# Tracked firefighting robot with its own water

## Who needs it, and why
Town and works fire brigades must attack fires in yards, halls and tunnels where heat, smoke or falling debris keep crews out. They need a remotely driven, tracked robot with its own water tank, electric pump and aimable water monitor. It must start work before a fire engine is connected.

## Fire attack
- 600 L of water on board
- Pump rating of 10 L/s at 0.8 MPa, and a jet that reaches 40 m
- Jet aimed 85° to each side, and from 20° below level to 75° above; it must hold its aim against the recoil
- 20 minutes of full-flow pumping on one charge, fed by hose
- 65 mm fire-hose coupling at the tail; a careless hose crew must not burst the tank

## Driving
- 6 km/h on level ground
- A 40° slope and a 300 mm step, both with a full tank
- At least 100 mm of ground clearance
- Tail hitch for a 25 mm pin, to bear a 5 kN pull
- Driven by radio, with a view by day and night
- A stop button for bystanders that works even if the processor fails

## Size and mass
- At most 2,900 mm long, 1,700 mm wide and 1,800 mm high, antennas included
- 800 kg without water

## Surroundings
- Electrical equipment to IP66
- Mud, stones in the tracks, hose spray and radiant heat
- Unheated sheds in winter: the line to the jet must drain itself after use

## Business
- 40 robots a year
- A premium product: buyers pay for dependability, but so small a series can't carry costly tooling
- Brigades do their own cleaning, charging and simple repairs

## Design

## What the loads come to

I expect about 920 kg dry, so 1,520 kg with water. On 40° the weight pulls back with 1,520 × 9.81 × sin 40° = 9.6 kN. Rolling resistance, taken as 5%, adds 0.6 kN. That sizes the drives.

The jet leaves through a ring gap equal to an 18 mm bore. At 10 L/s it runs at 39 m/s and pushes back with 10 × 39 = 390 N; I design for 400 N. That sizes the monitor.

## Where 600 kg of water goes

A wide tank above the tracks would be shallow, but its floor would lie at about 480 mm. With 1.4 m of width and 1 m of length the water's centre would be near 690 mm. A tank between the tracks has its floor at 240 mm and its water's centre near 575 mm. On slopes the lower one wins.

It measures 896 × 1,000 mm inside, and a standpipe sets the level 690 mm above the floor: 618 L, less about 7 L for the pipe itself. Pump and battery stand ahead of it and the drives behind. A pump behind the tank would need a delivery pipe a metre longer to reach the monitor at the nose.

## Rigid beams, and a track that can give

Sprung bogies would ride more softly, but they add sealed pivots that must live in mud. At walking pace I accept a rigid 60 × 60 × 3 beam in S355 on each side. Eight axles across the foot of each beam carry paired 160 mm wheels, one on each side of the guide horns. The 230 mm tracks bear over 1,274 mm, which gives 14.9 kN / 0.586 m² = 25 kPa.

The sprocket is at the rear, so forward drive pulls mainly on the ground run. In reverse, peak pull loads both runs round the front idler, at about 11.5 kN. The recoil spring is caged at that preload, so driving doesn't move the idler but a stone can, by up to 40 mm. At the stop the spring gives about 17.5 kN and is stressed to nearly 1,000 MPa. It must be hardened 54SiCr6, pressed solid once.

## Drives for a loaded climb

The slope asks for 10.2 kN × 0.1375 m / 2 = 700 N m at each sprocket. A 2 kW motor with 19 N m of peak torque, a 25:1 planetary reducer and a 37:69 spur pair give 19 × 46.6 × 0.92 = 815 N m.

Putting the reducer straight on the sprocket is simpler, but this size bears only 590 N m at peak. With the spur pair it sees 475 N m before losses. The pinion loads it sideways with 815 / 0.1035 / cos 20° = 8.4 kN, against 9 kN allowed. That is close, and the pinion's middle sits 41 mm out from the reducer's face, so the maker must confirm the limit there, or the reducer needs a stronger shaft. The track's pull goes into a separate shaft on two taper roller bearings.

Rated torque is 274 N m, so steep climbs must be short. The 20 N m spring brakes hold 932 N m at each sprocket, more than the slope needs.

## Water in, water out

Water passes a strainer, a hand valve, the pump, a motor valve and a bent pipe to the monitor. The strainer's 2 mm slots are finer than the nozzle's gap of about 2.5 mm. It lifts out through the left hatch.

For the hose feed, a valve shuts when the tank is full. If it sticks open, a 28 mm orifice limits the flow to about 17 L/s at 8 bar, and the 114 mm standpipe carries that away through the floor. A drain valve at the delivery pipe's low run opens when pressure falls.

## Aiming against the recoil

The jet passes 68 mm beside the pan axis and so turns it with 400 × 0.068 = 27 N m. A spur gear would need a brake to hold that. A single-start worm with a lead angle of 4.1° holds by itself while friction stays above tan 4.1° = 0.07; greased steel on bronze has about 0.1 at rest. With a 50-tooth bronze wheel and a 2.7 N m gear motor, it gives about 50 N m after friction, at 13°/s.

Pan and tilt share one swivel design, with water passing through its hollow spindle. The jet crosses the tilt axis, so tilt carries little more than the barrel's weight.

The pedestal is 260 mm tall and puts the tilt axis at 1,040 mm. On one of 110 mm the nose would be in the way at the sides, and the jet would reach 20° down only from about 75° right to 38° left. The hardest place is 85° left, where the jet crosses the nose's outer edge 553 mm out, at a height of 797 mm. At 20° down its middle passes there at 1,040 − 553 × tan 20° = 839 mm.

The recoil bends the deck with 400 × 0.438 = 175 N m. If a strip no wider than the 112 mm foot carries half of that to each side, the 8 mm plate bears 87,600 / (112 × 8² / 6) = 73 MPa, against a yield of about 240 MPa. With the nozzle level, the monitor hides the ground straight ahead from the roof camera to about 9 m; the driving camera in the nose looks at it instead.

## Power, leads and the stop

The battery holds 51.8 V × 135 Ah = 7.0 kWh. Pump and tracks together can draw about 580 A, and it allows 675 A for 30 s. The fuse box sits on its poles, so no power lead is unfused. The tracks' main leads run in lined clips high on the right wall, and the charging lead and thinner cables cross the tank's top. The monitor's cables have slack loops.

The stop button works through a safety relay. The tracks brake electrically, and after one second the contactor opens and the spring brakes close.

## Making forty a year

Metal moulds and press tools don't pay at this number.

- Frame: sawn tube and laser-cut plate, welded. Hub seats are bored afterwards, because welding draws them.
- Hull and shell: 3 mm and 2 mm sheet, so these surfaces are flat or singly bent; only the hatch rims are spun. Slotted holes take up distortion.
- Tank: 304 sheet, TIG welded, with baffles tabbed into its top.
- Road wheels and the monitor's neck: sand-cast A356 with draft. There are 1,280 wheels a year, enough for a pattern.
- Shafts, gears and swivels: turned, hobbed or milled from bar and block.

Tracks, motors, reducers, pump, valves, battery, camera, radar and radio are bought.

## Assembly and service

The welded frame gets its wheels, recoil units, drives and tracks. The hull, with its controllers and main leads in place, is lowered on and bolted from below and behind. Tank, pump and monitor follow, then the fitted-out shell. The battery then goes in through the nose opening, and comes out the same way. The control box lies under the tail lid.

## Check against the brief

**Water and jet.** 600 L: met on level ground, about 610 L, though some 100 L may remain when the outlet first draws air at full flow. On a 40° slope a full tank loses an estimated 100 to 110 L through the open standpipe. Neither is solved yet: the outlet needs a sump, and the standpipe a flap that holds the water on a slope yet still gives way to a hose. Pump output: met by its rating. Jet reach of 40 m: to be tested; at 10 L/s the nozzle alone takes 0.77 MPa of the pump's 0.8, so the pipe losses must first be worked out and the ring gap matched to them. Pumping time: not shown. 7.0 kWh / 17.5 kW = 24 minutes, but only on the whole nominal charge; 20 minutes take 83% of it. What a cold or aged battery still gives at that load must be had from its maker and tested, and a larger one fitted if it is less. Hose feed: 65 mm coupling met; overflow to be tested.

**Aim.** Sideways ±95° and upward 85°: met. Holding against recoil: met by calculation; creep of the worm under vibration is to be tested. Downward: met, 20° at up to 85° to each side. Beyond that on the left the controller stops the tilt sooner, so that the jet doesn't meet the nose.

**Driving.** Speed: met, 7.2 km/h. Slope of 40°: drive force met for a short climb at peak torque, 815 N m against 700; how long the motors' heat allows is to be worked out, grip and stability to be tested. Step of 300 mm: missed with a full tank, at an estimated 240 mm; about 310 mm empty. The sprockets must move aft, to bear the robot until its weight is over the edge, and the drives, the hitch and the hull's tail must move with them. How far is to be worked out, within the 335 mm of length still free; longer tracks and a longer tail add mass. Clearance: met, 120 mm. Hitch: to be tested, though 5 kN bends the pin at only about 50 MPa. Radio, night view and stop circuit: to be tested.

**Size and mass.** About 2,565 mm long with the nozzle swung to its worst place, 1,530 wide and 1,600 high: met. Dry mass: missed, 920 kg against 800. Frame and hull take 224 kg of it, and the tracks 150. Will the buyer take 920 kg and what my changes add? In aluminium of the same thickness the hull would save about 75 kg and the shell's 4.4 m² about 45: just the 120, with nothing left for my changes, and aluminium softens sooner in a fire's heat.

**Surroundings.** IP66: to be tested. The shell is open below, so the electrical equipment can't rely on it. IP67 covers immersion but not hose jets, so all bought electrical units are ordered to IP66, most of them to IP67 as well. The control box is our own and has no rating yet; it must be proved to IP66. Mud, stones, heat and self-draining: to be tested.

**Upkeep and cost.** Cleaning, charging and repairs by the brigade: to be tested. The strainer's wing nuts lie about 600 mm below the roof, a long reach for an arm. Cost: not costed.

The weakest metal is the neck of each drive plate. I estimate 320 MPa there at the recoil stop, against a yield of 355 MPa, so it needs a load test. A break there on a slope could leave a track unbraked, so the neck must first be thickened to a margin of 1.5 on yield, reckoned with the track's pull and with the robot's weight on the sprockets in their new place, where it has a longer arm. The sprockets can be reached by a hand, so people must stay clear of moving tracks. Each sprocket needs a fixed guard on its outer side, slotted to shed mud, over both places where the track runs on to it: below going forward, above in reverse. Its shape is to be worked out for the sprockets' new place: below, it must fill the wedge between track and sprocket, into which the edge of a step can press the track, and the track must not bend it. None of the changes I call for is in the model below yet; all must be before its release.

design.py (build123d, millimetres) builds the pieces and their assembly, and ends with product, the parts list, where each made piece names the folder of its shop programs. Its other words: bodies: what moves as one, the first standing still; joins: how the copies of a body hold; joints: a tree, each at 0 in the pose drawn; stops: copies that meet at the end of a range; couples: gears, screws, belts and cables; springs: their two ends; cables: drawn only; order: each copy with the way it comes from, and how far; show: about six seconds of the product at work; carries: the load of its use; yearly: how many are made in a year; spec: the ratings, loads, sizes and flows of such a product; drives: what moves each axis; tools: tool points with their payload. Part 1 of 6:

FILE: design.py
"""Tracked firefighting robot: 600 L tank, electric pump, worm-driven monitor. The nose points to -x; the left side is -y."""

import math
from functools import cache

from build123d import *


LEFT, RIGHT = SIDES = (-1, 1)

# ---- Standard parts: coarse pitch, clearance hole, head diameter or width across flats, head height
PITCH = {3: 0.5, 4: 0.7, 5: 0.8, 6: 1, 8: 1.25, 10: 1.5, 12: 1.75, 16: 2, 20: 2.5}
CLEAR = {3: 3.4, 4: 4.5, 5: 5.5, 6: 6.6, 8: 9, 10: 11, 12: 13.5, 16: 18}
CAP_HEAD = {3: 5.5, 4: 7, 5: 8.5, 6: 10, 8: 13, 10: 16, 12: 18, 16: 24}  # ISO 4762
BUTTON_HEAD = {3: (5.7, 1.65), 4: (7.6, 2.2), 5: (9.5, 2.75), 6: (10.5, 3.3), 8: (14, 4.4), 10: (17.5, 5.5)}  # ISO 7380
HEX_HEAD = {4: (7, 2.8), 8: (13, 5.3), 10: (16, 6.4), 16: (24, 10), 20: (30, 12.5)}  # ISO 4017
SINK = 2.24  # ISO 10642 head, in thread diameters
CLINCH = {4: (5.4, 7.9, 2), 5: (6.4, 8.7, 2)}  # hole, body, height
BEARING_6004, BEARING_6205, BEARING_6902, BEARING_61809 = (20, 42, 12), (25, 52, 15), (15, 28, 7), (45, 58, 7)
BEARING_32010 = (50, 80, 20)
PRESS, CUP_PRESS = 0.01, 0.04  # interference of a bearing's ring: M7 or k5 for ball bearings, P7 for taper cups
FLANGE_DN50, FLANGE_DN65, FLANGE_T = (165, 125), (185, 145), 18  # EN 1092 PN16: outside, bolt circle
PORT_THREAD = (30, 1.5)
GLAND_THREAD = 12
G2, G1_4 = (59.614, 25.4 / 11), (13.157, 25.4 / 19)  # ISO 228 pipe threads: diameter, pitch
WELD_STUD, P_CLIP = (6, 7.5, 0.8), (15, 20.6, 2.2, 19)  # ISO 13918 PT: thread, flange, its height; DIN 3016: bore and width, outside, legs, axis to screw
LARGE_WASHER, FRONT_WASHER = (30, 10.5, 2.5), (15, 5.3, 2)  # ISO 7093 M10, DIN 7349 M5
WELD_NUT, WELD_PILOT, FLANGE_NUT, DOWEL = (10, 17, 8), (12.5, 1.1), (14.2, 10, 6), (6, 20)  # DIN 929 M10; DIN 6923 M6: flange, flats, height; ISO 8734
DOWEL_OVER, DOWEL_HOLE = 0.01, 5.98  # a stop pin is m6, and its seat is reamed under size for a press fit
LOOSE = {5: 9, 8: 11, 10: 14}  # holes through which one weldment is screwed to another
HUB_SEAL, IDLER_SEAL, OUTPUT_SEAL, WEAR_RING_L = (25, 42, 7), (30, 52, 7), (60, 80, 8), 12.5  # DIN 3760; the hubs' lips run on hardened rings

# ---- Track and running gear
TRACK_Y, TRACK_W, TRACK_LINKS = 650, 230, 66
CARCASS, LUG_H, LUG_W, LUG_L, LUG_Y, LUG_SKEW = 20, 15, 16, 96, 68, 28
HORN_H, HORN_GAP, HORN_T, HORN_L = 25, 34, 20, 30
TOOTH_HOLE = (42, 26)
WHEEL_D, WHEEL_FIRST, WHEEL_STEP, WHEEL_COUNT = 160, -668, 182, 8
WHEEL_Z = LUG_H + CARCASS + WHEEL_D / 2
WHEEL_XS = [WHEEL_FIRST + k * WHEEL_STEP for k in range(WHEEL_COUNT)]
GUIDE_PLAY = 3  # between the horns and the rims that flank them
RIM_IN, RIM_OUT, RIM_T = HORN_GAP / 2 + HORN_T + GUIDE_PLAY, 98, 7  # the rim's faces, from the middle of the track
WHEEL_HUB_D, WHEEL_NOSE, SPOKE_Z, SPOKE, SPOKE_ANGLE = 58, 108, 78, (14, 26), 75
HUB_D, HUB_HALF, AXLE_HALF, AXLE_THREAD = 52, 55, 88, 16  # live axle in two ball bearings behind lip seals
BEAM, BEAM_TOP, BEAM_HEEL, BEAM_BEVEL, BEAM_CAP = (60, 60, 3), 170, 50, 45, (57, 80, 3)  # it sits astride the hubs, 50 over the horns, and ends a heel past the end wheels
SKID_RAIL = (8, 30)  # on edge under the beam, between the horns: a stone that lifts the track by 45 brings the steel cores against it, and the horns stay free
BEAM_RAKE = BEAM[1] / 2 * math.tan(math.radians(BEAM_BEVEL))
BEAM_X = (WHEEL_XS[0] - BEAM_HEEL - BEAM_RAKE, WHEEL_XS[-1] + BEAM_HEEL + BEAM_RAKE)
CROSS, CROSS_WALL = 50, 3
SLEEVE_TUBE = (20, 3)  # round a bolt, where it would crush a hollow section or a rubber pad
CROSS_XS = [WHEEL_FIRST + k * WHEEL_STEP for k in (1.5, 3.5, 5.5, 6.5)]
CROSS_HALF = TRACK_Y + BEAM[0] / 2
FRAME_TOP = BEAM_TOP + CROSS
CARRIER, CARRIER_D = (CROSS_XS[1], 360), 130
ROLLER_POCKET = (20, 54, 8, 10)  # inner and outer radius, rib, depth
GUSSET = (90, 110, 6)
IDLER, IDLER_D, IDLER_RIM, IDLER_HUB, IDLER_THREAD = (-1064, 275), 184, 28, (64, 82), 22
IDLER_HOLES = (120, 6, 48)  # circle, count, diameter
SLIDE, SLIDE_WALL, SLIDE_X, SLIDE_PLATE = 90, 3, (-945, -590), 10
GUIDE, GUIDE_WALL, GUIDE_X, GUIDE_FOOT, GUIDE_FOOT_X = 100, 4, (-795, -580), (70, 50, 3), (-825, -590)
SLIDE_Z = BEAM_TOP + GUIDE_FOOT[1] + GUIDE / 2
RECOIL, FORK_T, FORK_TIP, FORK_HOLE = 40, 12, 32, (195, 10)
TENSION_POST, TENSION_X, TENSION_BOLT, STRAP = (40, 40, SLIDE_Z + GUIDE / 2 - BEAM_TOP), -480, 180, (180, 40, 6)
TENSION_TIP, CUP_SOCKET, CUP_L = -561, 10, 6
# The recoil spring lies in the slide, caged between a thimble and a cup by one screw. Its preload of 11.5 kN is what the drive's peak
# torque puts on the idler in reverse, so only a stone in the track moves it
SPRING_D, SPRING_WIRE, SPRING_FREE, SPRING_COILS = 80, 16, 459, 17
SPRING_PILOT, SPRING_NOSE = (46, 8), 34  # thimble and cup centre the end coils, and are slimmer beyond them
THIMBLE_FLANGE, THIMBLE_DEPTH, THIMBLE_FLOOR, CUP_SPIGOT, CAGE_SCREW, CAGE_THREAD = 6, 58, 10, 60, (16, 300), 34
SPRING_X = SLIDE_X[0] + THIMBLE_FLANGE
SPRING_L = TENSION_TIP + CUP_SOCKET - CUP_L - SPRING_X

# ---- Final drive
SPROCKET, SPROCKET_TEETH, SPROCKET_PD, SPROCKET_TIP, SPROCKET_T = (915, 250), 12, 275, 300, 20
SPROCKET_PILOT, SPROCKET_BOLTS, SPROCKET_HOLES = 55, 84, (156, 46)
DRIVE_Y, DRIVE_PLATE_T, DRIVE_ANGLE = 484, 12, 35
DRIVE_RIB, DRIVE_RIB_SLOPE, DRIVE_RIB_DROP = (60, 10), 9, 88  # outside each plate, from under the housing past the tie: it carries the track's pull over the neck
GEAR_MODULE, PINION_TEETH, WHEEL_TEETH, GEAR_BACKLASH = 3, 37, 69, 0.15
GEAR_CENTRES = GEAR_MODULE * (PINION_TEETH + WHEEL_TEETH) / 2
REDUCER_RATIO, REDUCER_L, REDUCER_SPIGOT, REDUCER_BOLTS, MOTOR_L = 25, 120, 80, 100, 235
CASE_POCKET, CASE_WALL, CASE_DEPTH, CASE_FLOOR, CASE_THREAD = (109.5, 62), 16, 49, 12, 20
CASE_BACK = -DRIVE_PLATE_T - CASE_DEPTH - CASE_FLOOR
HOUSING_SPIGOT, HOUSING_FLANGE, HOUSING_BOLTS, HOUSING_D, HOUSING_L = 96, (148, 14), 128, 96, 139
CONE_BACK, SHAFT_FLANGE_D, GEAR_BORE, PINION_BORE = 128, 110, 44, 32
SHAFT_NUT, TAB_WASHER, TAB_SLOT = (58, 9, 6, 2.5), (50, 62, 1.25, 17.5), (7, 17)  # KM8: outside, height, slot, its depth; MB8: ring, tabs, thickness, radius of the inner tab; the shaft's slot: width, radius of its floor
SPROCKET_Z = TRACK_Y - DRIVE_Y - SPROCKET_T / 2
GEAR_Z, PINION_Z, PINION_HUB = (-47, -17), (-48, -16), (52, -66)  # the hub's diameter and end
GEAR_KEY, PINION_KEY = (12, 8, 32, 5), (10, 8, 45, 5)  # DIN 6885: width, height, length, depth in the shaft. The gear has two
CAP_HOLE, CAP_D, CAP_T, CAP_BOLTS = 70, 104, 8, 86
FRONT_TIE, REAR_TIE = (745, BEAM_TOP + CROSS / 2), (1142, 405)
SKID_BOLT_YS, REAR_BOLT_YS, BOSS_THREAD = (-200, 0, 200), (-380, -150, 150, 380), 22  # tapped bosses in the two ties
KEEL, SKID_T, SKID_TOP, SKID_STUD_Z, CASE_FLAT = [(775, BEAM_TOP), (865, 124), (990, 124)], 4, 340, 322, 122  # the skid plate bears on the drive plates' keels
HITCH, HITCH_PIN, HITCH_PIN_X = (88, 90, 10), 25, 1205  # high and close in, so that the tail clears the foot of a 45 degree slope

# ---- Hull, on its inner skin
HULL_T, HULL_HALF, HULL_TOP = 3, 490, 600
FLOOR_Z = FRAME_TOP + HULL_T
HULL_FRONT, FRONT_TOP, KNUCKLE_Z, GLACIS_FOOT = -1172, 712, 493, -1027
BULKHEAD_X, SHELF_Z, HULL_REAR, REAR_WALL_Z = 778, 473, 1167, 300
BAY_OPENING, BAY_STEP, DRAIN_WINDOW = (833, 1146), (785, 256), (-150, -10, 232, 325)  # the step bares the gear case's foremost screw
HULL_SEAMS = (-944, -261)  # each side is three plates, butt welded
HULL_PLUGS, HULL_PLUG_HOLE = [(-866 + 54 * k, 474) for k in range(7)], 25
FLOOR_DRAINS, FLOOR_DRAIN_D = [(x, side * 240) for x in (-990, -335, 680) for side in SIDES], 20
FRAME_BOLT_Y = 440
CLIP_XS, LEAD_ZS = [-220 + 290 * k for k in range(4)], (530, 575)  # the tracks' two leads hang high on the right wall
SKIRT_SCREW_XS, SKIRT_SCREW_Z = [-900 + 486 * k for k in range(5)], 578
OUTRIGGER_TAB, OUTRIGGER_ROOT, SKIRT_SLOT, OUTRIGGER_SLOT = 44, 100, (20, 7), (15, 7)  # the slots cross, and take up what welding has drawn
FRONT_SCREWS = [(446, 554), (370, 554), (324, 590)]
SLASHES = [[(32, 70), (32, 138), (190, 223), (128, 68)], [(32, 167), (32, 242), (220, 345), (205, 263)], [(32, 271), (42, 380), (105, 435), (220, 447), (220, 388)]]  # down the glacis, across
RECESS_HALF, RECESS_BACK, DECK_Z, DECK_T, DECK_GAP, LINER_FOOT = 250, -736, 602, 8, 3, 535
BEARER, BEARER_Y, DECK_POST_WALL, BEARER_END, DECK_SCREW_XS = (30, 20), 215, 2, -745, (-1140, -800)

# ---- Shell: corners of the left side, on the inner skin
SHELL_T, PANEL_T, SIDE_PANEL_T = 2, 3, 4
ROOF_FRONT, ROOF_SLOPE, ROOF_REAR_X = Vector(-395, -480, 988), 4, 767
BROW_FOOT, BROW_TOP, CHEEK_TOP_Y = Vector(-1173, -492, 713), Vector(-1149, -506, 748), -645
SKIRT_Y, SKIRT_FOOT, SKIRT_HEEL, TAIL_X, TAIL_Z = 726, 563, 25, 1173, 872
SKIRT_FRONT, SKIRT_REAR = Vector(-1072, -SKIRT_Y, 688), Vector(TAIL_X, -SKIRT_Y, 782)
SHOULDER_FRONT, SHOULDER_REAR_X = Vector(-381, -614, 921), 738
SKIRT_NOTCH = (-730, -486, 684, 40)  # from, to, top, corner radius
WINDOWS = [[(328, 48), (712, 180), (1200, 195), (1416, 54)], [(1277, 196), (1823, 214), (2073, 54), (1497, 53)]]  # along the shoulder, up it
WINDOW_SCREWS = [(290, 34), (745, 33), (1205, 36), (1660, 36), (2110, 42), (1830, 231), (1465, 219), (1075, 208), (708, 197), (1348, 124)]
PANEL_OUTLINE = [(240, 20), (2160, 24), (1836, 244), (702, 209)]
NOSE_LID, NOSE_FIELD = (62, 500, 437, 495, 346, 268), (117, 453, 413, 461, 301, 303)  # down the slope from, to; half widths; top edge and half width of the notch
NOSE_LID_SCREWS = [(72, 59 * k) for k in range(-7, 8)] + [(485, side * y) for side in SIDES for y in (290, 355, 420, 460)]
NOSE_PANEL_SCREWS = [(108, 204 * k) for k in range(-2, 3)] + [(310, 0)] + [(u, side * v) for side in SIDES for u, v in ((287, 446), (462, 455), (462, 420), (462, 355), (462, 312), (316, 288))]
NOSE_LID_TOE, NOSE_PANEL_LAP, NOSE_OPENING_LAP, GASKET = 22, 16, 18, (3, 1)  # the gaskets' thickness and squeeze
TAIL_LID, TAIL_LID_LAP = (9, 443, 450), 22  # down the slope from, to
LAMP_AT, LAMP_WINDOW, LAMP_STUDS = (130, 87), (92, 48), 124  # along the cheek, above its foot
HATCH_X, HATCH_Y, HATCH_D, HATCH_THROAT, HATCH_DEPTH, HATCH_RIM_T = -18, 231, 385, 332, 28, 1.5
CAMERA_X, CAMERA_FOOT, CAMERA_BOLTS, CAMERA_PAN_Z, CAMERA_TILT_Z, CAMERA_BALL = -300, 175, 130, 78, 225, 184
AERIAL_AT, AERIAL_L, AERIAL_STUD = (685, 444), 532, 16
DISH_AT, DISH_D, STALK_D, STALK_H = (462, 377), 150, 22, 62
DOUBLER = (70, 4)  # under the roof at each stalk
ROOF_GROMMETS, GROMMET_HOLE = [(508, -377), (508, 377), (705, 0), (-127, 0)], 16
STOP_AT, CHARGE_AT, ISOLATOR_AT = (0, 790), (300, 790), (160, 790)  # on the tail

# ---- Tank and water circuit
TANK_T, TANK_X, TANK_HALF, TANK_HEADROOM, PAD = 2, (-280, 720), 448, 72, (1100, 80, 15)
TANK_FLOOR = FLOOR_Z + PAD[2] + TANK_T
PAD_Y, TANK_FOOT, TANK_BOLT_OUT = 365, (45, 4, 800), 25
BAFFLE_XS, BAFFLE_T, BAFFLE_TAB = (167, 450), 1.5, 40  # the baffles' tabs are welded into slots of the top, and stay it
CROSS_TABS, LONG_TABS, SHORT_TABS = [-375 + 150 * k for k in range(6)], (-200, -55, 90), (520, 650)
NECK_D, NECK_RING, NECK_RING_T, RIM_SEAL_T, RIM_SQUEEZE = 300, (354, 260), 3, 8, 2.1
NECK_DEPTH = HATCH_DEPTH + HATCH_RIM_T + RIM_SEAL_T - RIM_SQUEEZE
LID_D, LID_T, LID_SEAL, LATCH, SPIGOT_BORE = 322, 3, (302, 6.5, 1.5), (286, 30, 4), 240  # lip seal: bore, height, squeeze
LATCH_RAMP, LATCH_STOP, LATCH_TURN, RIM_SEAL = (2.5, 12), (296, 262, 5), 90, (NECK_RING[0], HATCH_THROAT, RIM_SEAL_T)  # the ramp's rise and angle
PUMP_Y, PUMP_Z, OUTLET_L, PUMP_BOLT_HOLE = -345, 360, 130, 14
WAFER_DN65, WAFER_DN50 = 46, 43  # EN 558 series 20, face to face
PIPE_DN65, PIPE_DN40, PIPE_BEND = (76.1, 2), (48.3, 2.6), 80
SUCTION_X = TANK_X[0] - TANK_T - OUTLET_L
VOLUTE, DISCHARGE, PUMP_L, PUMP_FEET = 88, 144, 470, [(x, y) for x in (200, 420) for y in (-70, 70)]
DISCHARGE_X = SUCTION_X - WAFER_DN65 - VOLUTE
LINE_DRAIN_X, DRAIN_BOSS, DRIP_HOLE = -880, (20, 20), 40  # under the delivery pipe's low run; the floor is open below it, and below the pump's plug
INLET_FOOT, INLET_FOOT_X, INLET_BOLTS = (70, 150, 8), 950, 116  # takes the hose's pull into the shelf
INLET_AT, INLET_NIPPLE, INLET_COLLAR, INLET_HOLE = (395, SHELF_Z + INLET_FOOT[2] + PIPE_DN65[0] / 2), 40, 16, 92
FILL_VALVE_X, FILL_VALVE_L, FILL_BORE = 1080, 130, 50  # shuts the hose off when the level sender reads full, at the operator's word, and without power
ORIFICE = (28, 3)  # passes the pump's 10 L/s from 3 bar on, and 17 L/s at 8 bar, which the overflow carries if the valve sticks open
DRAIN_AT, TOP_PORTS = (-80, 278), [(340, 250), (600, -250)]
OVERFLOW, OVERFLOW_Z = (114.3, 1.6), (205, 930)  # a standpipe in the middle of the tank, where a slope changes the level least
OVERFLOW_X = BAFFLE_XS[0] + (BAFFLE_T + OVERFLOW[0]) / 2
ELBOW_X, ELBOW_R, MOUTH_PLATE = -45, 95, 120  # EN 10253 elbow: the outlet turns down, and draws from 25 above the floor
HOOD, HOOD_X, HOOD_T, HOOD_GRIP = (170, 180, 165), -56, 1.5, (60, 30)  # under the left hatch, and small enough to come out through it
HOOD_SLOT, HOOD_SLOT_PITCH, HOOD_SLOT_ZS = (2, 45), 4, (27, 76)  # narrower than the nozzle's gap, and together five times the outlet's bore
HOOD_LEDGE, HOOD_STUDS = 30, [(17, side * 52) for side in SIDES]

# ---- Monitor
PAN_X, TILT_Z, BARREL_Y = -1020, 1040, -68
PEDESTAL_H, PEDESTAL_FOOT, PEDESTAL_STEM, PEDESTAL_COLLAR, BUSH = 260, (112, 12), 68, (84, 32), (50, 55, 20)
PEDESTAL_SPIGOT, PEDESTAL_RIB, STEM_PLUG, STEM_PLUG_Z = 62, 14, (10, 1), 34
PAN_RANGE, TILT_RANGE, OVERRUN, STOP_R = (-95, 95), (-25, 85), 2, 44  # a pin in each spindle meets a stop pin just past each end of its range
TILT_FLOOR = {PAN_RANGE[0]: -21, -80: -24, -70: TILT_RANGE[0], 30: TILT_RANGE[0], 65: TILT_RANGE[0], 85: -20, PAN_RANGE[1]: -17}  # lowest tilt by pan, straight between; it keeps the jet's middle some 40 above the nose
WORM_MODULE, WORM_TEETH, WORM_PD, WORM_FACE, WORM_L = 1.5, 50, 21, 14, 36  # one swivel gear serves pan and tilt
WORM_CENTRES = (WORM_MODULE * WORM_TEETH + WORM_PD) / 2
WORM_LEAD, WORM_ANGLE = math.pi * WORM_MODULE, math.degrees(math.atan(WORM_MODULE / WORM_PD))
SWIVEL_R, SWIVEL_Z, SWIVEL_POCKET, SWIVEL_BOLTS, WORM_BOSS, WORM_BOLTS = 55, (-22, 26), 82, (84, 48), 22, 36
WHEEL_HALF, SWIVEL_CAP_Z, WATER_BORE, WORM_KEY = 12, -36, 36, (6, 6, 20, 2.5)
SPINDLE_NECK, SPINDLE_FLANGE, SPINDLE_BOLTS, HEAD_RECESS = 50, (78, 10), 44, (73, 4)
SWIVEL_THREAD, WORM_THREAD, WORM_SOCKET = 13, 9, (8.02, 22)
BARREL_D, BARREL_FLAT, BARREL_REAR, BARREL_NECK, BARREL_L, BARREL_TOP = 84, 30, 44, 72, 165, 33
PAN_Z = DECK_Z - DECK_T - SWIVEL_Z[1]
NECK_FOOT_Z = DECK_Z + PEDESTAL_H + 2 + SPINDLE_FLANGE[1]
PAN_SPINDLE, TILT_SPINDLE = NECK_FOOT_Z - PAN_Z, -BARREL_Y - BARREL_FLAT
SWAN_D, SWAN_FOOT, SWAN_FLANGE_T, SWAN_BENDS = 50, 24, 10, (40, 42)
MOTOR_PLATE, MOTOR_BOLTS, MOTOR_COVER, COVER_TUBE = (75.6, 52, 12), 32, (184, 2), (80, 60)
NOZZLE_THREAD, NOZZLE_SEAT, NOZZLE_D, NOZZLE_END, SPIDER_T = (48, 1.5), 141, 56, 248, 8
BAFFLE_D, BAFFLE_LIFT = 42, 3.5
SLEEVE_D, SLEEVE_Z, SLEEVE_STROKE, ROD_R, ACTUATOR_Z, ACTUATOR_SCREWS = 112, (168, 257), 20, 44, (50, 150), (24, 40)
RING_CORD, RING_GLAND = 3, 2.3  # O-rings, squeezed by a quarter

# ---- Electrics: place, size and screw pattern of each box, and its keyed sockets (face, across, up or along, diameter)
BATTERY = ((-596, 225), (180, 360, 540), (120, 280), {"plus": ("+Z", 45, 0, 28), "minus": ("+Z", -45, 0, 28), "can": ("+Z", 55, -155, 15)})  # forward, against the tank's weight
BATTERY_STAY, STAY_SCREWS, BATTERY_EYES = (168, 60), [HULL_PLUGS[4], HULL_PLUGS[6]], 280
FUSE_BOX = ((0, 0), (160, 170, 90), (130, 194), {  # sits on the battery's two poles
    "plus": ("+Y", -35, 45, 24), "minus": ("+Y", 35, 45, 24), "pump plus": ("-Y", -35, 55, 28), "pump minus": ("-Y", 0, 55, 28), "pump can": ("-Y", 35, 55, 15),
    "battery": ("+X", -65, 30, 15), "converter": ("+X", -35, 55, 18), "link": ("+X", 10, 55, 18), "charge": ("+X", 50, 55, 24)})
POWER_BOX = ((940, -275), (200, 150, 90), (170, 120), {
    "plus": ("+Z", -25, -10, 24), "minus": ("+Z", 20, 40, 24), "link": ("+Z", 20, -10, 18), "left": ("+Z", -70, -45, 24), "right": ("+Z", -70, 15, 24), "tail": ("+Z", -30, -50, 12),
    "stop": ("+Z", 75, 50, 12), "key": ("+Z", 75, 20, 12), "chopper": ("-Y", -70, 30, 24), "control": ("+X", 0, 31, 15), "brakes": ("+X", 45, 31, 15)})
CHOPPER = ((1045, -425), (200, 80, 50), (170, 50), {"bus": ("-X", 0, 30, 24)})
INVERTER = ((0, 0), (200, 104, 80), (170, 128), {  # lies on the pump motor's water jacket
    "plus": ("+Z", 15, 0, 28), "minus": ("+Z", 55, 0, 28), "can": ("+Z", 85, 0, 15), "sensors": ("+Y", -50, 40, 15), **{way: ("-X", 34 * way, 35, 28) for way in (-1, 0, 1)}})
JACKET_PAD, BASE_PLATE = (262, 107), (8, 12)  # along the pump, above its axis; a unit's base plate: thickness, rim round the screws
RADIO = ((940, 255), (160, 120, 45), (130, 90), {"supply": ("+Z", -50, -35, 15), "camera": ("+Z", -50, 0, 15), "radar": ("+Z", -50, 35, 15), **{k: ("+Z", 30, 24 * k - 36, 9) for k in range(4)}})
CONTROLLER = ((190, 350), (220, 150, 60), (190, 120), {"supply": ("-X", 45, 27, 24), "motor": ("+X", -10, 27, 24), "encoder": ("+X", -45, 27, 15)})
CONVERTER = ((-439, 528), (122, 130, 45), (100, 108), {"in": ("+Y", 20, 18, 18), "out": ("+X", 0, 18, 15)})
CONVERTER_SIDE_SCREWS = [(-CONVERTER[2][0] / 2, 0), (0, -CONVERTER[2][1] / 2)]
SOCKET_L = 20
CONTROL_BOX = ((950, 20), (240, 190, 55), (224, 150))  # under the tail lid, where its fuses and plugs can be reached
BOX_WALL, BOX_FLOOR, BOX_CORNER, BOX_LID_T = 16, 10, 12, 4
BOARD, BOARD_LIFT, STANDOFF_STUD = (196, 110, 1.6), 15, 6
BOARD_HOLES = [(x, side * y) for x, y in ((-93, 36), (0, 42), (93, 36)) for side in SIDES]
TERMINAL_Y, TERMINAL_Z = 54, 4  # where the leads' plugs enter the board's headers
BOX_GLANDS = [(x, side) for side in SIDES for x in (-54, -18, 18, 54)] + [(-86, LEFT), (86, RIGHT), (86, LEFT)]
BOX_SEAL = (6, 3, 1)  # width, thickness, squeeze
SHELF_GROMMETS, SHELF_GROMMET_HOLE = [(815, -435), (880, -172)], 40
RADAR_Z, RADAR_BOLTS, TAIL_LAMP_AT, TAIL_LAMP_BOLTS, DECK_GLANDS = 558, 50, (450, 450), 40, [(-850, 120), (-850, 148)]


# ======== Sketches, cutters and places that many pieces share

def polygon(points, plane=Plane.XY):
    """A face through (u, v) corners; a third figure rounds that corner or, if negative, chamfers it."""
    flat, edges, ends = [Vector(p[:2]) for p in points], [], []
    for k, here in enumerate(flat):
        size = points[k][2] if len(points[k]) > 2 else 0
        back, on = (flat[k - 1] - here).normalized(), (flat[(k + 1) % len(flat)] - here).normalized()
        cut = size / math.tan(math.radians(back.get_angle(on)) / 2) if size > 0 else -size
        ends.append((here + back * cut, here + on * cut))
        if size:
            edges.append(Edge.make_tangent_arc(ends[k][0], -back, ends[k][1]) if size > 0 else Edge.make_line(*ends[k]))
    edges += [Edge.make_line(ends[k - 1][1], ends[k][0]) for k in range(len(flat)) if (ends[k - 1][1] - ends[k][0]).length > 1e-6]
    face = Face(Wire(edges))
    return plane * (face if face.normal_at().Z > 0 else -face)


def section(points):
    """The half section (radius, z) of a turned piece."""
    return polygon(points, Plane.XZ)


def both_ends(half):
    """The half section of a piece that is alike at both ends."""
    return half + [(p[0], -p[1], *p[2:]) for p in reversed(half)]


def grid(size):
    return [(u * size[0] / 2, v * size[1] / 2) for u in SIDES for v in SIDES]


def circle_of(diameter, count, start=0, centre=(0, 0)):
    turns = [math.radians(start + 360 * k / count) for k in range(count)]
    return [(centre[0] + diameter / 2 * math.cos(a), centre[1] + diameter / 2 * math.sin(a)) for a in turns]


def at(origin, z=(0, 0, 1), x=None):
    """The place at origin whose own Z and X point so."""
    return Location(Plane(origin, x_dir=x or ((0, 1, 0) if abs(Vector(z).normalized().X) > 0.99 else (1, 0, 0)), z_dir=z))


FLIP = Rot(180, 0, 0)
UP = (Align.CENTER, Align.CENTER, Align.MIN)
DOWN = (Align.CENTER, Align.CENTER, Align.MAX)


def drill_depth(d, depth):
    """The full diameter of a tap drill goes three pitches past the thread."""
    return depth + 3 * PITCH[d]


def tapped(d, depth):
    """A blind tapped hole, down from z = 0."""
    core, floor = (d - PITCH[d]) / 2, drill_depth(d, depth)
    return Solid.revolve(section([(0, 0), (d / 2, 0), (d / 2, -depth), (core, -depth), (core, -floor), (0, -floor - core * math.tan(math.radians(20)))]), 360, Axis.Z)


def keyway(key):
    """The pocket for a parallel key: along X, down from z = 0."""
    width, _, length, depth = key
    return Solid.extrude(polygon([(u, v, width / 2) for u, v in rectangle(length, width)], Plane.XY.offset(-depth)), (0, 0, depth + 1))


def rectangle(length, width, radius=0):
    return [(u * length / 2, v * width / 2, *([radius] if radius else [])) for u, v in ((-1, -1), (1, -1), (1, 1), (-1, 1))]


def hub_keyway(key, bore):
    """How far the keyway of a hub reaches from its axis."""
    return bore / 2 + key[1] - key[3] + 0.3


def folded(facets, thickness, side, radius):
    """A sheet folded through flat facets, given by their corners on one skin. The metal lies toward side of the first; each other is bent from an earlier one."""
    corners = [[Vector(p) for p in facet] for facet in facets]
    faces = [Face(Wire.make_polygon(facet)) for facet in corners]
    middles = [face.center() for face in faces]
    normals, bends = [faces[0].normal_at() * math.copysign(1, faces[0].normal_at().dot(Vector(side)))], []
    for k in range(1, len(faces)):
        j, (a, b) = next((j, edge) for j in range(k) if len(edge := [p for p in corners[k] if abs((p - middles[j]).dot(normals[j])) < 1e-4]) == 2)
        along = (b - a).normalized()
        back, on = (((middles[i] - a) - along * (middles[i] - a).dot(along)).normalized() for i in (j, k))
        turn, axis = (-back).get_angle(on), on.cross(back).normalized()
        normals.append(normals[j].rotate(Axis((0, 0, 0), axis), turn))
        hollow = on.dot(normals[j]) < 0
        reach = radius if hollow else radius + thickness
        setback = reach * math.tan(math.radians(turn / 2))
        for i, way in ((j, back), (k, on)):
            faces[i] = faces[i].split(Plane(a + way * setback, z_dir=way)).faces()[0]
        bends.append((j, k, a, along, back, on, setback, Axis(a + back * setback + normals[j] * (-reach if hollow else reach), axis), turn))
    solids = [Solid.extrude(face, normal * thickness) for face, normal in zip(faces, normals)]
    for j, k, a, along, back, on, setback, axis, turn in bends:
        spans = [[(Vector(v) - a).dot(along) for v in faces[i].vertices() if abs((Vector(v) - a).dot(way) - setback) < 1e-4] for i, way in ((j, back), (k, on))]
        p, q = (a + back * setback + along * s for s in (max(map(min, spans)), min(map(max, spans))))
        solids.append(Solid.revolve(Face(Wire.make_polygon([p, q, q + normals[j] * thickness, p + normals[j] * thickness])), turn, axis))
    return solids[0].fuse(*solids[1:], tol=1e-4).clean()


def involute_gear(module, teeth, backlash, addendum=1):
    """The outline of a 20 degree involute gear, with a tooth on +X."""
    pitch = module * teeth / 2
    base, root, tip = pitch * math.cos(math.radians(20)), pitch - 1.25 * module, pitch + addendum * module
    involute = lambda r: math.tan(a := math.acos(min(1, base / r))) - a
    half = lambda r: (math.pi * module / 2 - backlash) / (2 * pitch) + involute(pitch) - involute(r)
    point = lambda r, a: Vector(r * math.cos(a), r * math.sin(a))
    radii, step, edges = [root + (tip - root) * k / 4 for k in range(5)], 2 * math.pi / teeth, []
    for k in range(teeth):
        rise, fall = ([point(r, k * step + way * half(r)) for r in radii] for way in SIDES)
        edges += [Edge.make_spline(rise), Edge.make_three_point_arc(rise[-1], point(tip, k * step), fall[-1]), Edge.make_spline(fall[::-1]),
                  Edge.make_three_point_arc(fall[0], point(root, (k + 0.5) * step), point(root, (k + 1) * step - half(root)))]
    return Face(Wire(edges))


def belt_line(circles):
    """A line drawn anticlockwise round circles (u, v, radius): the outward direction of the straight that leaves each, in radians."""
    return [math.atan2(b[1] - a[1], b[0] - a[0]) - math.acos((a[2] - b[2]) / math.dist(a[:2], b[:2])) for a, b in zip(circles, circles[1:] + circles[:1])]


def wrapped(circles, offset=0, plane=Plane.XY):
    """The face inside a line drawn round the circles, and offset outside them."""
    ways, edges = belt_line(circles), []
    point = lambda c, a: Vector(c[0] + (c[2] + offset) * math.cos(a), c[1] + (c[2] + offset) * math.sin(a))
    for k, c in enumerate(circles):
        middle = ways[k - 1] + (ways[k] - ways[k - 1]) % math.tau / 2
        edges += [Edge.make_three_point_arc(point(c, ways[k - 1]), point(c, middle), point(c, ways[k])), Edge.make_line(point(c, ways[k]), point(circles[(k + 1) % len(circles)], ways[k]))]
    return plane * Face(Wire(edges))


def square_tube(width, height, wall, length):
    """A sawn length of rolled hollow section, along Z about its middle."""
    with BuildPart() as tube:
        with BuildSketch():
            RectangleRounded(width, height, 2 * wall)
            RectangleRounded(width - 2 * wall, height - 2 * wall, wall, mode=Mode.SUBTRACT)
        extrude(amount=length / 2, both=True)
    return tube.part


# ======== Shell: facets of 2 mm steel, folded and welded corner to corner. Folded pieces are drawn about the vehicle's origin

def plane_of(a, b, c):
    """The plane through three corners, with X from a to b and Y toward c."""
    return Plane(a, x_dir=b - a, z_dir=(b - a).cross(c - a))


def meet(*planes):
    """The corner where three planes meet."""
    n = [p.z_dir for p in planes]
    return sum((n[k - 2].cross(n[k - 1]) * n[k].dot(planes[k].origin) for k in range(3)), Vector()) / n[0].dot(n[1].cross(n[2]))


def across(*points):
    """Corners of the left side, then their twins on the right."""
    return [*points, *(Vector(p.X, -p.Y, p.Z) for p in reversed(points))]


def under(point, z=SKIRT_FOOT):
    return Vector(point.X, point.Y, z)


def roof_z(x):
    return ROOF_FRONT.Z + (x - ROOF_FRONT.X) * math.tan(math.radians(ROOF_SLOPE))


def slope_from(top, foot):
    """The plane of a slope across the vehicle: X runs down it from the middle of its top edge, Z outward."""
    down = Vector(foot.X - top.X, 0, foot.Z - top.Z)
    return Plane((top.X, 0, top.Z), x_dir=down, z_dir=down.cross(Vector(0, math.copysign(1, down.X), 0)))


ROOF_REAR = Vector(ROOF_REAR_X, ROOF_FRONT.Y, roof_z(ROOF_REAR_X))
ROOF, NOSE, TAIL = slope_from(ROOF_FRONT, ROOF_REAR), slope_from(ROOF_FRONT, BROW_TOP), slope_from(ROOF_REAR, Vector(TAIL_X, 0, TAIL_Z))
SHOULDER, WING = plane_of(SKIRT_FRONT, SKIRT_REAR, SHOULDER_FRONT), plane_of(SKIRT_FRONT, SHOULDER_FRONT, ROOF_FRONT)
CHEEK = plane_of(under(BROW_FOOT), under(SKIRT_FRONT), BROW_FOOT)
SHOULDER_REAR = meet(SHOULDER, plane_of(ROOF_FRONT, ROOF_REAR, SHOULDER_FRONT), Plane.YZ.offset(SHOULDER_REAR_X))
HIP = plane_of(SHOULDER_REAR, SKIRT_REAR, ROOF_REAR)
CHEEK_TOP = meet(WING, CHEEK, Plane.XZ.offset(-CHEEK_TOP_Y))
BROW_END = meet(NOSE, WING, plane_of(BROW_FOOT, BROW_TOP, CHEEK_TOP))
TAIL_CORNER = meet(HIP, TAIL, Plane.YZ.offset(TAIL_X))
TAIL_LID_SCREWS = [((TAIL_LID[0] + TAIL_LID[1] + u / 3 * (TAIL_LID[1] - TAIL_LID[0] - TAIL_LID_LAP)) / 2, v / 3 * (TAIL_LID[2] - TAIL_LID_LAP / 2))
                   for u in (-3, -1, 1, 3) for v in range(-3, 4) if 3 in (abs(u), abs(v))]
TAIL_OUTLINE = both_ends([(TAIL_LID[0], TAIL_LID[2], 12), (TAIL_LID[1], TAIL_LID[2], 12)])
TAIL_OPENING = both_ends([(TAIL_LID[0] + TAIL_LID_LAP, TAIL_LID[2] - TAIL_LID_LAP, 8), (TAIL_LID[1] - TAIL_LID_LAP, TAIL_LID[2] - TAIL_LID_LAP, 8)])
LID_SEAT = SHELL_T + GASKET[0] - GASKET[1]


def on_roof(x, y, lift=SHELL_T):
    """A place square to the roof, lift above its inner skin."""
    return at(Vector(x, y, roof_z(x)) + ROOF.z_dir * lift, ROOF.z_dir, ROOF.x_dir)


def on_tail(y, z):
    return at((TAIL_X + SHELL_T, y, z), (1, 0, 0))


def on_facet(plane, side, u=0, v=0, lift=0):
    """A place on a facet of the left side, or its twin on the right, with Z outward."""
    twin = lambda p: Vector(p.X, -side * p.Y, p.Z)
    return at(twin(plane.from_local_coords((u, v, lift))), twin(plane.z_dir), twin(plane.x_dir))


def flat_on_facet(plane, side, thickness, lift=0):
    """The place of a flat piece that serves both sides: on the right it is turned over."""
    return on_facet(plane, side, lift=lift) * (Location() if side == LEFT else Pos(0, 0, thickness) * FLIP)


def u_shape(sizes, grow=0, radius=0, toe=None):
    top, foot, top_half, foot_half, notch, notch_half = sizes
    half = [(top - grow, top_half + grow, radius), (foot + grow, foot_half + grow, toe or radius), (foot + grow, notch_half - grow, toe or radius), (notch + grow, notch_half - grow, 30 - grow)]
    return both_ends(half)


def make_nose():
    with BuildPart() as nose:
        add(folded([across(ROOF_FRONT, BROW_END, BROW_TOP), across(BROW_TOP, BROW_FOOT)], SHELL_T, NOSE.z_dir, SHELL_T))
        notch = NOSE.to_local_coords(meet(NOSE, Plane.XZ, Plane.YZ.offset(RECESS_BACK))).X
        extrude(polygon(both_ends([(notch, RECESS_HALF), (900, RECESS_HALF)]), NOSE), amount=60, both=True, mode=Mode.SUBTRACT)
        extrude(polygon(u_shape(NOSE_FIELD, NOSE_OPENING_LAP, 5), NOSE), amount=SHELL_T, mode=Mode.SUBTRACT)  # battery opening under the lid
        with BuildSketch(NOSE):
            with Locations(*NOSE_LID_SCREWS):
                Circle(CLINCH[4][0] / 2)
        extrude(amount=SHELL_T, mode=Mode.SUBTRACT)
    return nose.part


def make_nose_lid():
    with BuildPart() as lid:
        extrude(polygon(u_shape(NOSE_LID, 0, 8, NOSE_LID_TOE)), amount=SHELL_T)
        extrude(polygon(u_shape(NOSE_FIELD, 0, 2)), amount=SHELL_T, mode=Mode.SUBTRACT)
        with Locations(*NOSE_LID_SCREWS, *NOSE_PANEL_SCREWS):
            Hole(CLEAR[4] / 2)
    return lid.part


def make_nose_panel():
    with BuildPart() as panel:
        extrude(polygon(u_shape(NOSE_FIELD, NOSE_PANEL_LAP, 5)), amount=SIDE_PANEL_T)
        with Locations(*NOSE_PANEL_SCREWS):
            Hole(4 / 2)
    return panel.part


def gasket(outline, opening, screws):
    with BuildPart() as frame:
        extrude(polygon(outline), amount=GASKET[0])
        extrude(polygon(opening), amount=GASKET[0], mode=Mode.SUBTRACT)
        with Locations(*screws):
            Hole(CLEAR[4] / 2)
    return frame.part


def make_nose_gasket():
    return gasket(u_shape(NOSE_LID, 0, 8, NOSE_LID_TOE), u_shape(NOSE_FIELD, NOSE_OPENING_LAP, 5), NOSE_LID_SCREWS)


def make_tail_gasket():
    return gasket(TAIL_OUTLINE, TAIL_OPENING, TAIL_LID_SCREWS)


def make_roof():
    holes = [(on_roof(HATCH_X, side * HATCH_Y), HATCH_D) for side in SIDES] + [(on_roof(*p), GROMMET_HOLE) for p in ROOF_GROMMETS]
    holes += [(on_roof(AERIAL_AT[0], side * AERIAL_AT[1]), AERIAL_STUD + 0.5) for side in SIDES] + [(on_roof(DISH_AT[0], side * DISH_AT[1]), CLEAR[8]) for side in SIDES]
    holes += [(on_roof(CAMERA_X, 0), 30)] + [(on_roof(CAMERA_X, 0) * Pos(p), CLEAR[6]) for p in grid((CAMERA_BOLTS, CAMERA_BOLTS))]
    holes += [(Location(TAIL) * Pos(p), CLINCH[4][0]) for p in TAIL_LID_SCREWS]
    with BuildPart() as roof:
        add(folded([across(ROOF_FRONT, ROOF_REAR), across(ROOF_REAR, TAIL_CORNER)], SHELL_T, ROOF.z_dir, SHELL_T))
        for place, diameter in holes:
            with Locations(place):
                Cylinder(diameter / 2, 4 * SHELL_T, mode=Mode.SUBTRACT)
        extrude(polygon(TAIL_OPENING, TAIL), amount=SHELL_T, mode=Mode.SUBTRACT)  # service opening
    return roof.part


def make_tail_lid():
    with BuildPart() as lid:
        extrude(polygon(TAIL_OUTLINE), amount=PANEL_T)
        with Locations(*TAIL_LID_SCREWS):
            Hole(CLEAR[4] / 2)
    return lid.part


def make_tail_wall():
    """Drawn flat: X across the vehicle, Y up."""
    with BuildPart() as wall:
        extrude(polygon([(p.Y, p.Z, SKIRT_HEEL * (p.Z == SKIRT_FOOT)) for p in across(TAIL_CORNER, SKIRT_REAR, under(SKIRT_REAR))]), amount=SHELL_T)
        for place, diameter in ((STOP_AT, 22.3), (ISOLATOR_AT, 22.3), (CHARGE_AT, 36.5), (INLET_AT, INLET_HOLE + 8)):
            with Locations(place):
                Hole(diameter / 2)
    return wall.part


@cache
def make_left_side():
    start, end, top, radius = SKIRT_NOTCH
    skirt = Plane.XZ.offset(SKIRT_Y)
    with BuildPart() as side:
        add(folded([[SKIRT_FRONT, SKIRT_REAR, SHOULDER_REAR, SHOULDER_FRONT], [SHOULDER_FRONT, SHOULDER_REAR, ROOF_REAR, ROOF_FRONT],
                    [SKIRT_FRONT, SKIRT_REAR, under(SKIRT_REAR), under(SKIRT_FRONT)]], SHELL_T, SHOULDER.z_dir, SHELL_T))
        for window in WINDOWS:
            extrude(polygon([(*p, 2) for p in window], SHOULDER), amount=SHELL_T, mode=Mode.SUBTRACT)
        extrude(polygon([(start, SKIRT_FOOT), (end, SKIRT_FOOT), (end, top, radius), (start, top, radius)], skirt), amount=SHELL_T, mode=Mode.SUBTRACT)
        with BuildSketch(skirt):
            with Locations((TAIL_X - SKIRT_HEEL, SKIRT_FOOT + SKIRT_HEEL)):
                Rectangle(SKIRT_HEEL, SKIRT_HEEL, align=(Align.MIN, Align.MAX))
                Circle(SKIRT_HEEL, mode=Mode.SUBTRACT)
        extrude(amount=SHELL_T, mode=Mode.SUBTRACT)
        with BuildSketch(SHOULDER):
            with Locations(*WINDOW_SCREWS):
                Circle(CLEAR[4] / 2)
        extrude(amount=SHELL_T, mode=Mode.SUBTRACT)
        with BuildSketch(skirt):
            with Locations(*[(x, SKIRT_SCREW_Z) for x in SKIRT_SCREW_XS]):
                SlotOverall(*SKIRT_SLOT)
        extrude(amount=SHELL_T, mode=Mode.SUBTRACT)
    return side.part


def make_right_side():
    with BuildPart() as side:
        add(mirror(make_left_side(), Plane.XZ, mode=Mode.PRIVATE))
    return side.part


def make_side_panel():
    with BuildPart() as panel:
        extrude(polygon([(*p, 5) for p in PANEL_OUTLINE]), amount=SIDE_PANEL_T)
        with Locations(*WINDOW_SCREWS):
            Hole(4 / 2)
    return panel.part


@cache
def make_left_cheek():
    with BuildPart() as cheek:
        add(folded([[under(BROW_FOOT), under(SKIRT_FRONT), SKIRT_FRONT, CHEEK_TOP, BROW_FOOT], [BROW_FOOT, CHEEK_TOP, BROW_END, BROW_TOP]], SHELL_T, CHEEK.z_dir, SHELL_T))
        with BuildSketch(CHEEK):
            with Locations(LAMP_AT):
                RectangleRounded(*LAMP_WINDOW, 14)
                with GridLocations(LAMP_STUDS, 0, 2, 1):  # flush studs for the lamp
                    Circle(4 / 2)
        extrude(amount=SHELL_T, mode=Mode.SUBTRACT)
    return cheek.part


def make_right_cheek():
    with BuildPart() as cheek:
        add(mirror(make_left_cheek(), Plane.XZ, mode=Mode.PRIVATE))
    return cheek.part


def flat_facet(plane, corners):
    with BuildPart() as facet:
        extrude(polygon([tuple(plane.to_local_coords(p))[:2] for p in corners]), amount=SHELL_T)
    return facet.part


def make_wing():
    return flat_facet(WING, [SKIRT_FRONT, SHOULDER_FRONT, ROOF_FRONT, BROW_END, CHEEK_TOP])


def make_hip():
    return flat_facet(HIP, [SHOULDER_REAR, SKIRT_REAR, TAIL_CORNER, ROOF_REAR])


def make_recess_liner():
    """Walls of the monitor's recess; their front flanges take the screws of the hull's front plate."""
    back_top = meet(NOSE, Plane.XZ.offset(RECESS_HALF), Plane.YZ.offset(RECESS_BACK))
    brow = meet(plane_of(*across(BROW_TOP, BROW_FOOT)[:3]), Plane.XZ.offset(RECESS_HALF), Plane.YZ.offset(HULL_FRONT))
    wall = [back_top, under(back_top, LINER_FOOT), under(brow, LINER_FOOT), brow, Vector(BROW_TOP.X, brow.Y, BROW_TOP.Z)]
    flange = [Vector(HULL_FRONT, -y, z) for y, z in ((RECESS_HALF, LINER_FOOT), (470, LINER_FOOT), (470, 620), (RECESS_HALF, 700))]
    with BuildPart() as liner:
        add(folded([across(*wall[:2]), wall, across(*wall)[5:], flange, across(*flange)[4:]], SHELL_T, (1, 0, 0), SHELL_T))
        with BuildSketch(Plane.YZ.offset(HULL_FRONT)):
            with Locations(*[(side * y, z) for side in SIDES for y, z in FRONT_SCREWS]):
                Circle(CLINCH[5][0] / 2)
        extrude(amount=SHELL_T, mode=Mode.SUBTRACT)
    return liner.part


HATCH_RIM_BEND = 4
HATCH_RIM_SKIN = [(HATCH_THROAT / 2, 0), (NECK_RING[0] / 2 + 2, 0), (HATCH_D / 2, HATCH_DEPTH), (HATCH_D / 2 + 14, HATCH_DEPTH)]


def make_hatch_rim():
    """A spun funnel; its flange lies under the roof."""
    with BuildPart() as rim:
        with BuildSketch(Plane.XZ):
            with BuildLine():
                FilletPolyline(*HATCH_RIM_SKIN, radius=HATCH_RIM_BEND)
                offset(amount=HATCH_RIM_T, side=Side.RIGHT)
            make_face()
        revolve(axis=Axis.Z)
    return rim.part


def make_roof_doubler():
    return ring(DOUBLER[0], CLEAR[8], DOUBLER[1])


STALK_STUD, STALK_RELIEF, STALK_THREAD = (15.875, 25.4 / 11, 16), 12.6, 18  # 5/8-11 UNC, the thread of survey antennas
STALK = [(0, 0), (STALK_D / 2, 0, -0.5), (STALK_D / 2, STALK_H, -0.5), (STALK_RELIEF / 2, STALK_H), (STALK_RELIEF / 2, STALK_H + 4), (STALK_STUD[0] / 2, STALK_H + 4),
         (STALK_STUD[0] / 2, STALK_H + STALK_STUD[2], -1.5), (0, STALK_H + STALK_STUD[2])]


def make_antenna_stalk():
    with BuildPart() as stalk:
        revolve(section(STALK), Axis.Z)
        with Locations(FLIP):
            add(tapped(8, STALK_THREAD), mode=Mode.SUBTRACT)
    return stalk.part

# ======== Hull: a welded tub that carries tank, pump and battery

GLACIS = slope_from(Vector(HULL_FRONT, 0, KNUCKLE_Z), Vector(GLACIS_FOOT, 0, FLOOR_Z))
HULL_INSIDE = HULL_HALF - HULL_T
FRAME_BOLTS = [(x, side * FRAME_BOLT_Y) for x in CROSS_XS for side in SIDES]
TANK_BOLTS = [(x, side * PAD_Y) for x in (TANK_X[0] - TANK_BOLT_OUT, TANK_X[1] + TANK_BOLT_OUT) for side in SIDES]
PUMP_BOLTS = [(SUCTION_X - WAFER_DN65 - x, PUMP_Y + y) for x, y in PUMP_FEET]
INLET_FOOT_BOLTS = [(INLET_FOOT_X, INLET_AT[0] + side * INLET_BOLTS / 2) for side in SIDES]


def screws_of(box):
    (u, v), _, pattern, *_ = box
    return [(u + a, v + b) for a, b in grid(pattern)]


CONVERTER_SCREWS = screws_of(CONVERTER) + [(CONVERTER[0][0] + u, CONVERTER[0][1] + v) for u, v in CONVERTER_SIDE_SCREWS]


def strip(half, *line):
    """Facets of one width along a line of (x, z) corners."""
    return [across(Vector(a[0], -half, a[1]), Vector(b[0], -half, b[1])) for a, b in zip(line, line[1:])]


def make_belly():
    """Floor, glacis and front plate in one."""
    front = Plane.YZ.offset(HULL_FRONT)
    floor_holes = {WELD_PILOT[0]: FRAME_BOLTS, CLEAR[10]: TANK_BOLTS, PUMP_BOLT_HOLE: PUMP_BOLTS, CLEAR[8]: screws_of(BATTERY),
                   FLOOR_DRAIN_D: FLOOR_DRAINS, DRIP_HOLE: [(LINE_DRAIN_X, 0), (DISCHARGE_X, PUMP_Y)], OVERFLOW[0] + 8: [(OVERFLOW_X, 0)]}
    with BuildPart() as belly:
        add(folded(strip(HULL_HALF, (BULKHEAD_X + HULL_T, FLOOR_Z), (GLACIS_FOOT, FLOOR_Z), (HULL_FRONT, KNUCKLE_Z), (HULL_FRONT, FRONT_TOP)), HULL_T, (0, 0, -1), HULL_T))
        with BuildSketch(front):
            with Locations((0, DECK_Z)):
                Rectangle(2 * RECESS_HALF, FRONT_TOP - DECK_Z, align=(Align.CENTER, Align.MIN))
            with Locations(*[(side * y, z) for side in SIDES for y, z in FRONT_SCREWS]):
                Circle(LOOSE[5] / 2)
            with Locations((0, RADAR_Z)):
                Circle(7)
                with GridLocations(RADAR_BOLTS, 0, 2, 1):
                    Circle(CLEAR[6] / 2)
        extrude(amount=-HULL_T, mode=Mode.SUBTRACT)
        for side in SIDES:
            for slash in SLASHES:
                extrude(polygon([(u, side * v, 3 if k in (0, 1, len(slash) - 1, len(slash) - 2) else 150) for k, (u, v) in enumerate(slash)], GLACIS), amount=-HULL_T, mode=Mode.SUBTRACT)
        with BuildSketch(Plane.XY.offset(FLOOR_Z)):
            for diameter, places in floor_holes.items():
                with Locations(*places):
                    Circle(diameter / 2)
        extrude(amount=-HULL_T, mode=Mode.SUBTRACT)
    return belly.part


def make_glacis_panel():
    with BuildPart() as panel:
        extrude(polygon(both_ends([(15, 465, 5), (240, 465, 5)])), amount=PANEL_T)
    return panel.part


def side_plate(first, last):
    """The hull's side between two values of x, drawn flat: X along the vehicle, Y up."""
    start, end, foot, top = DRAIN_WINDOW
    with BuildPart() as side:
        extrude(polygon([(HULL_FRONT, HULL_TOP - 70), (HULL_FRONT, KNUCKLE_Z, 4), (GLACIS_FOOT, FLOOR_Z, 4), (BAY_STEP[0], FLOOR_Z), (*BAY_STEP, 8), (BAY_OPENING[0], BAY_STEP[1], 8),
                         (BAY_OPENING[0], SHELF_Z - 8, 8), (BAY_OPENING[1], SHELF_Z - 8, 8), (BAY_OPENING[1], REAR_WALL_Z), (HULL_REAR, REAR_WALL_Z), (HULL_REAR, HULL_TOP), (HULL_FRONT + 70, HULL_TOP)]), amount=HULL_T)
        extrude(polygon([(start, foot, 8), (end, foot, 8), (end, top, 8), (start + 30, top, 8)]), amount=HULL_T, mode=Mode.SUBTRACT)
        with Locations(*CONVERTER_SCREWS):
            Hole(CLEAR[10] / 2)
        with Locations(*HULL_PLUGS):
            Hole(HULL_PLUG_HOLE / 2)
        with Locations((first, 0)):
            Box(last - first, HULL_TOP, HULL_T, align=Align.MIN, mode=Mode.INTERSECT)
    return side.part


def make_bow_side():
    return side_plate(HULL_FRONT, HULL_SEAMS[0])


def make_bay_side():
    return side_plate(*HULL_SEAMS)


def make_hull_side():
    return side_plate(HULL_SEAMS[1], HULL_REAR)


BATTERY_END = BATTERY[0][1] + BATTERY[1][1] / 2
STAY_PLACES = [at((x, BATTERY_END, z), (0, 1, 0)) for x, z in STAY_SCREWS]


def make_battery_stay():
    """Holds the battery at mid-height to the right wall."""
    (length, height), (x, _), z = BATTERY_STAY, BATTERY[0], STAY_SCREWS[0][1]
    line = [(x - length / 2, HULL_INSIDE), (x - length / 2, BATTERY_END), (x + length / 2, BATTERY_END), (x + length / 2, HULL_INSIDE)]
    facets = [[(*a, z - height / 2), (*b, z - height / 2), (*b, z + height / 2), (*a, z + height / 2)] for a, b in zip(line, line[1:])]
    with BuildPart() as stay:
        add(folded([facets[1], facets[0], facets[2]], HULL_T, (0, 1, 0), HULL_T))
        with Locations(*STAY_PLACES):
            Hole(LOOSE[8] / 2)
    return stay.part


def make_shelf():
    """The bulkhead behind the tank, and the shelf for the electrics over the drives"""
    with BuildPart() as shelf:
        add(folded(strip(HULL_INSIDE, (HULL_REAR, SHELF_Z), (BULKHEAD_X, SHELF_Z), (BULKHEAD_X, FLOOR_Z)), HULL_T, (0, 0, -1), HULL_T))
        with BuildSketch(Plane.XY.offset(SHELF_Z)):
            for diameter, places in ((CLEAR[5], screws_of(RADIO) + screws_of(CONTROL_BOX)), (CLEAR[6], screws_of(POWER_BOX) + screws_of(CHOPPER)), (WELD_PILOT[0], INLET_FOOT_BOLTS), (SHELF_GROMMET_HOLE, SHELF_GROMMETS)):
                with Locations(*places):
                    Circle(diameter / 2)
        extrude(amount=-HULL_T, mode=Mode.SUBTRACT)
        with BuildSketch(Plane.YZ.offset(BULKHEAD_X)):
            with Locations(*[(side * y, z) for side in SIDES for y, z in screws_of(CONTROLLER)]):
                Circle(CLEAR[6] / 2)
        extrude(amount=HULL_T, mode=Mode.SUBTRACT)
    return shelf.part


TAIL_LAMP_SCREWS = [(side * TAIL_LAMP_AT[0] + way * TAIL_LAMP_BOLTS / 2, TAIL_LAMP_AT[1]) for side in SIDES for way in SIDES]
REAR_BOLTS, SKID_STUDS = ([(y, z) for y in REAR_BOLT_YS] for z in (REAR_TIE[1], SKID_STUD_Z))
HITCH_GRIP = CROSS + 2 * HITCH[2]


def make_rear_plate():
    """Drawn flat: X across the vehicle, Y up. It is let down over the hitch and bolted to the hitch tie, and the inlet is let down into it"""
    hitch, (inlet, height), r = HITCH[1] / 2 + 2, INLET_AT, INLET_HOLE / 2 - 1
    with BuildPart() as plate:
        extrude(polygon([(-HULL_HALF, REAR_WALL_Z), (HULL_HALF, REAR_WALL_Z), (HULL_HALF, HULL_TOP), (-HULL_HALF, HULL_TOP)]), amount=HULL_T)
        with BuildSketch():
            with Locations((0, REAR_WALL_Z)):
                RectangleRounded(2 * hitch, 2 * (REAR_TIE[1] + HITCH_GRIP / 2 + 4 - REAR_WALL_Z), 3)
            with Locations((inlet, HULL_TOP)):
                SlotOverall(2 * (HULL_TOP - height + r), 2 * r, rotation=90)
            with Locations(*[(side * 250, (SKID_TOP + REAR_TIE[1] - CROSS / 2) / 2) for side in SIDES]):  # cooling slots for the motors
                with GridLocations(75, 18, 5, 2):
                    SlotOverall(60, 10)
        extrude(amount=HULL_T, mode=Mode.SUBTRACT)
        for diameter, places in ((CLEAR[5], TAIL_LAMP_SCREWS), (8, [(side * TAIL_LAMP_AT[0], TAIL_LAMP_AT[1]) for side in SIDES]), (LOOSE[10], REAR_BOLTS), (6, SKID_STUDS)):
            with Locations(*places):
                Hole(diameter / 2)
    return plate.part


SKID_BOLTS, SKID_FRONT, SKID_REAR = [(FRONT_TIE[0], y) for y in SKID_BOLT_YS], FRONT_TIE[0] - CROSS / 2, (HULL_REAR + HULL_T, REAR_WALL_Z - 6)


def make_skid_plate():
    """Closes the drive bay from below"""
    with BuildPart() as skid:
        add(folded(strip(DRIVE_Y, (SKID_FRONT, BEAM_TOP), *KEEL, SKID_REAR, (SKID_REAR[0], SKID_TOP)), SKID_T, (0, 0, -1), SKID_T))
        with BuildSketch(Plane.XY.offset(BEAM_TOP)):
            with Locations(*SKID_BOLTS):
                Circle(CLEAR[12] / 2)
            with Locations(*[(SKID_FRONT, side * PAD_Y) for side in SIDES]):  # round the tank's nuts
                SlotOverall(CROSS + LARGE_WASHER[0] + 6, LARGE_WASHER[0] + 6)
        extrude(amount=-SKID_T, mode=Mode.SUBTRACT)
        with BuildSketch(Plane.XY.offset(KEEL[1][1])):  # drains
            with Locations(((KEEL[1][0] + KEEL[2][0]) / 2, 0)):
                with GridLocations(0, 120, 1, 7):
                    SlotOverall(60, 10)
        extrude(amount=-SKID_T, mode=Mode.SUBTRACT)
        with BuildSketch(Plane.YZ.offset(SKID_REAR[0])):
            with Locations(*[(y, SKID_TOP) for y, _ in SKID_STUDS]):
                SlotOverall(2 * (SKID_TOP - SKID_STUD_Z + 6), SKIRT_SLOT[1], rotation=90)
        extrude(amount=SKID_T, mode=Mode.SUBTRACT)
    return skid.part


OUTRIGGER_L = SKIRT_Y - HULL_HALF


def make_outrigger():
    """Carries the skirt. The origin is the screw's place on the skirt; the web runs to +Y."""
    web, top, foot = -OUTRIGGER_TAB / 2, HULL_TOP - SKIRT_SCREW_Z, SKIRT_FOOT + 1 - SKIRT_SCREW_Z
    with BuildPart() as rigger:
        add(folded([[(web, 0, top), (web, OUTRIGGER_L, top), (web, OUTRIGGER_L, top - OUTRIGGER_ROOT), (web, 25, foot), (web, 0, foot)],
                    [(web, 0, top), (web, 0, foot), (-web, 0, foot), (-web, 0, top)]], HULL_T, (1, 0, 0), HULL_T))
        with BuildSketch(Plane.XZ):
            SlotOverall(*OUTRIGGER_SLOT, rotation=90)
        extrude(amount=-HULL_T, mode=Mode.SUBTRACT)
    return rigger.part


BEARER_L, BEARER_TOP = BEARER_END - HULL_FRONT, DECK_Z - DECK_T
BEARER_HOLES = [(x - HULL_FRONT, 0) for x in DECK_SCREW_XS]
DECK_POST_H = BEARER_TOP - BEARER[1] - FLOOR_Z
DECK_SCREWS = [(x - PAN_X, side * BEARER_Y) for x in DECK_SCREW_XS for side in SIDES]
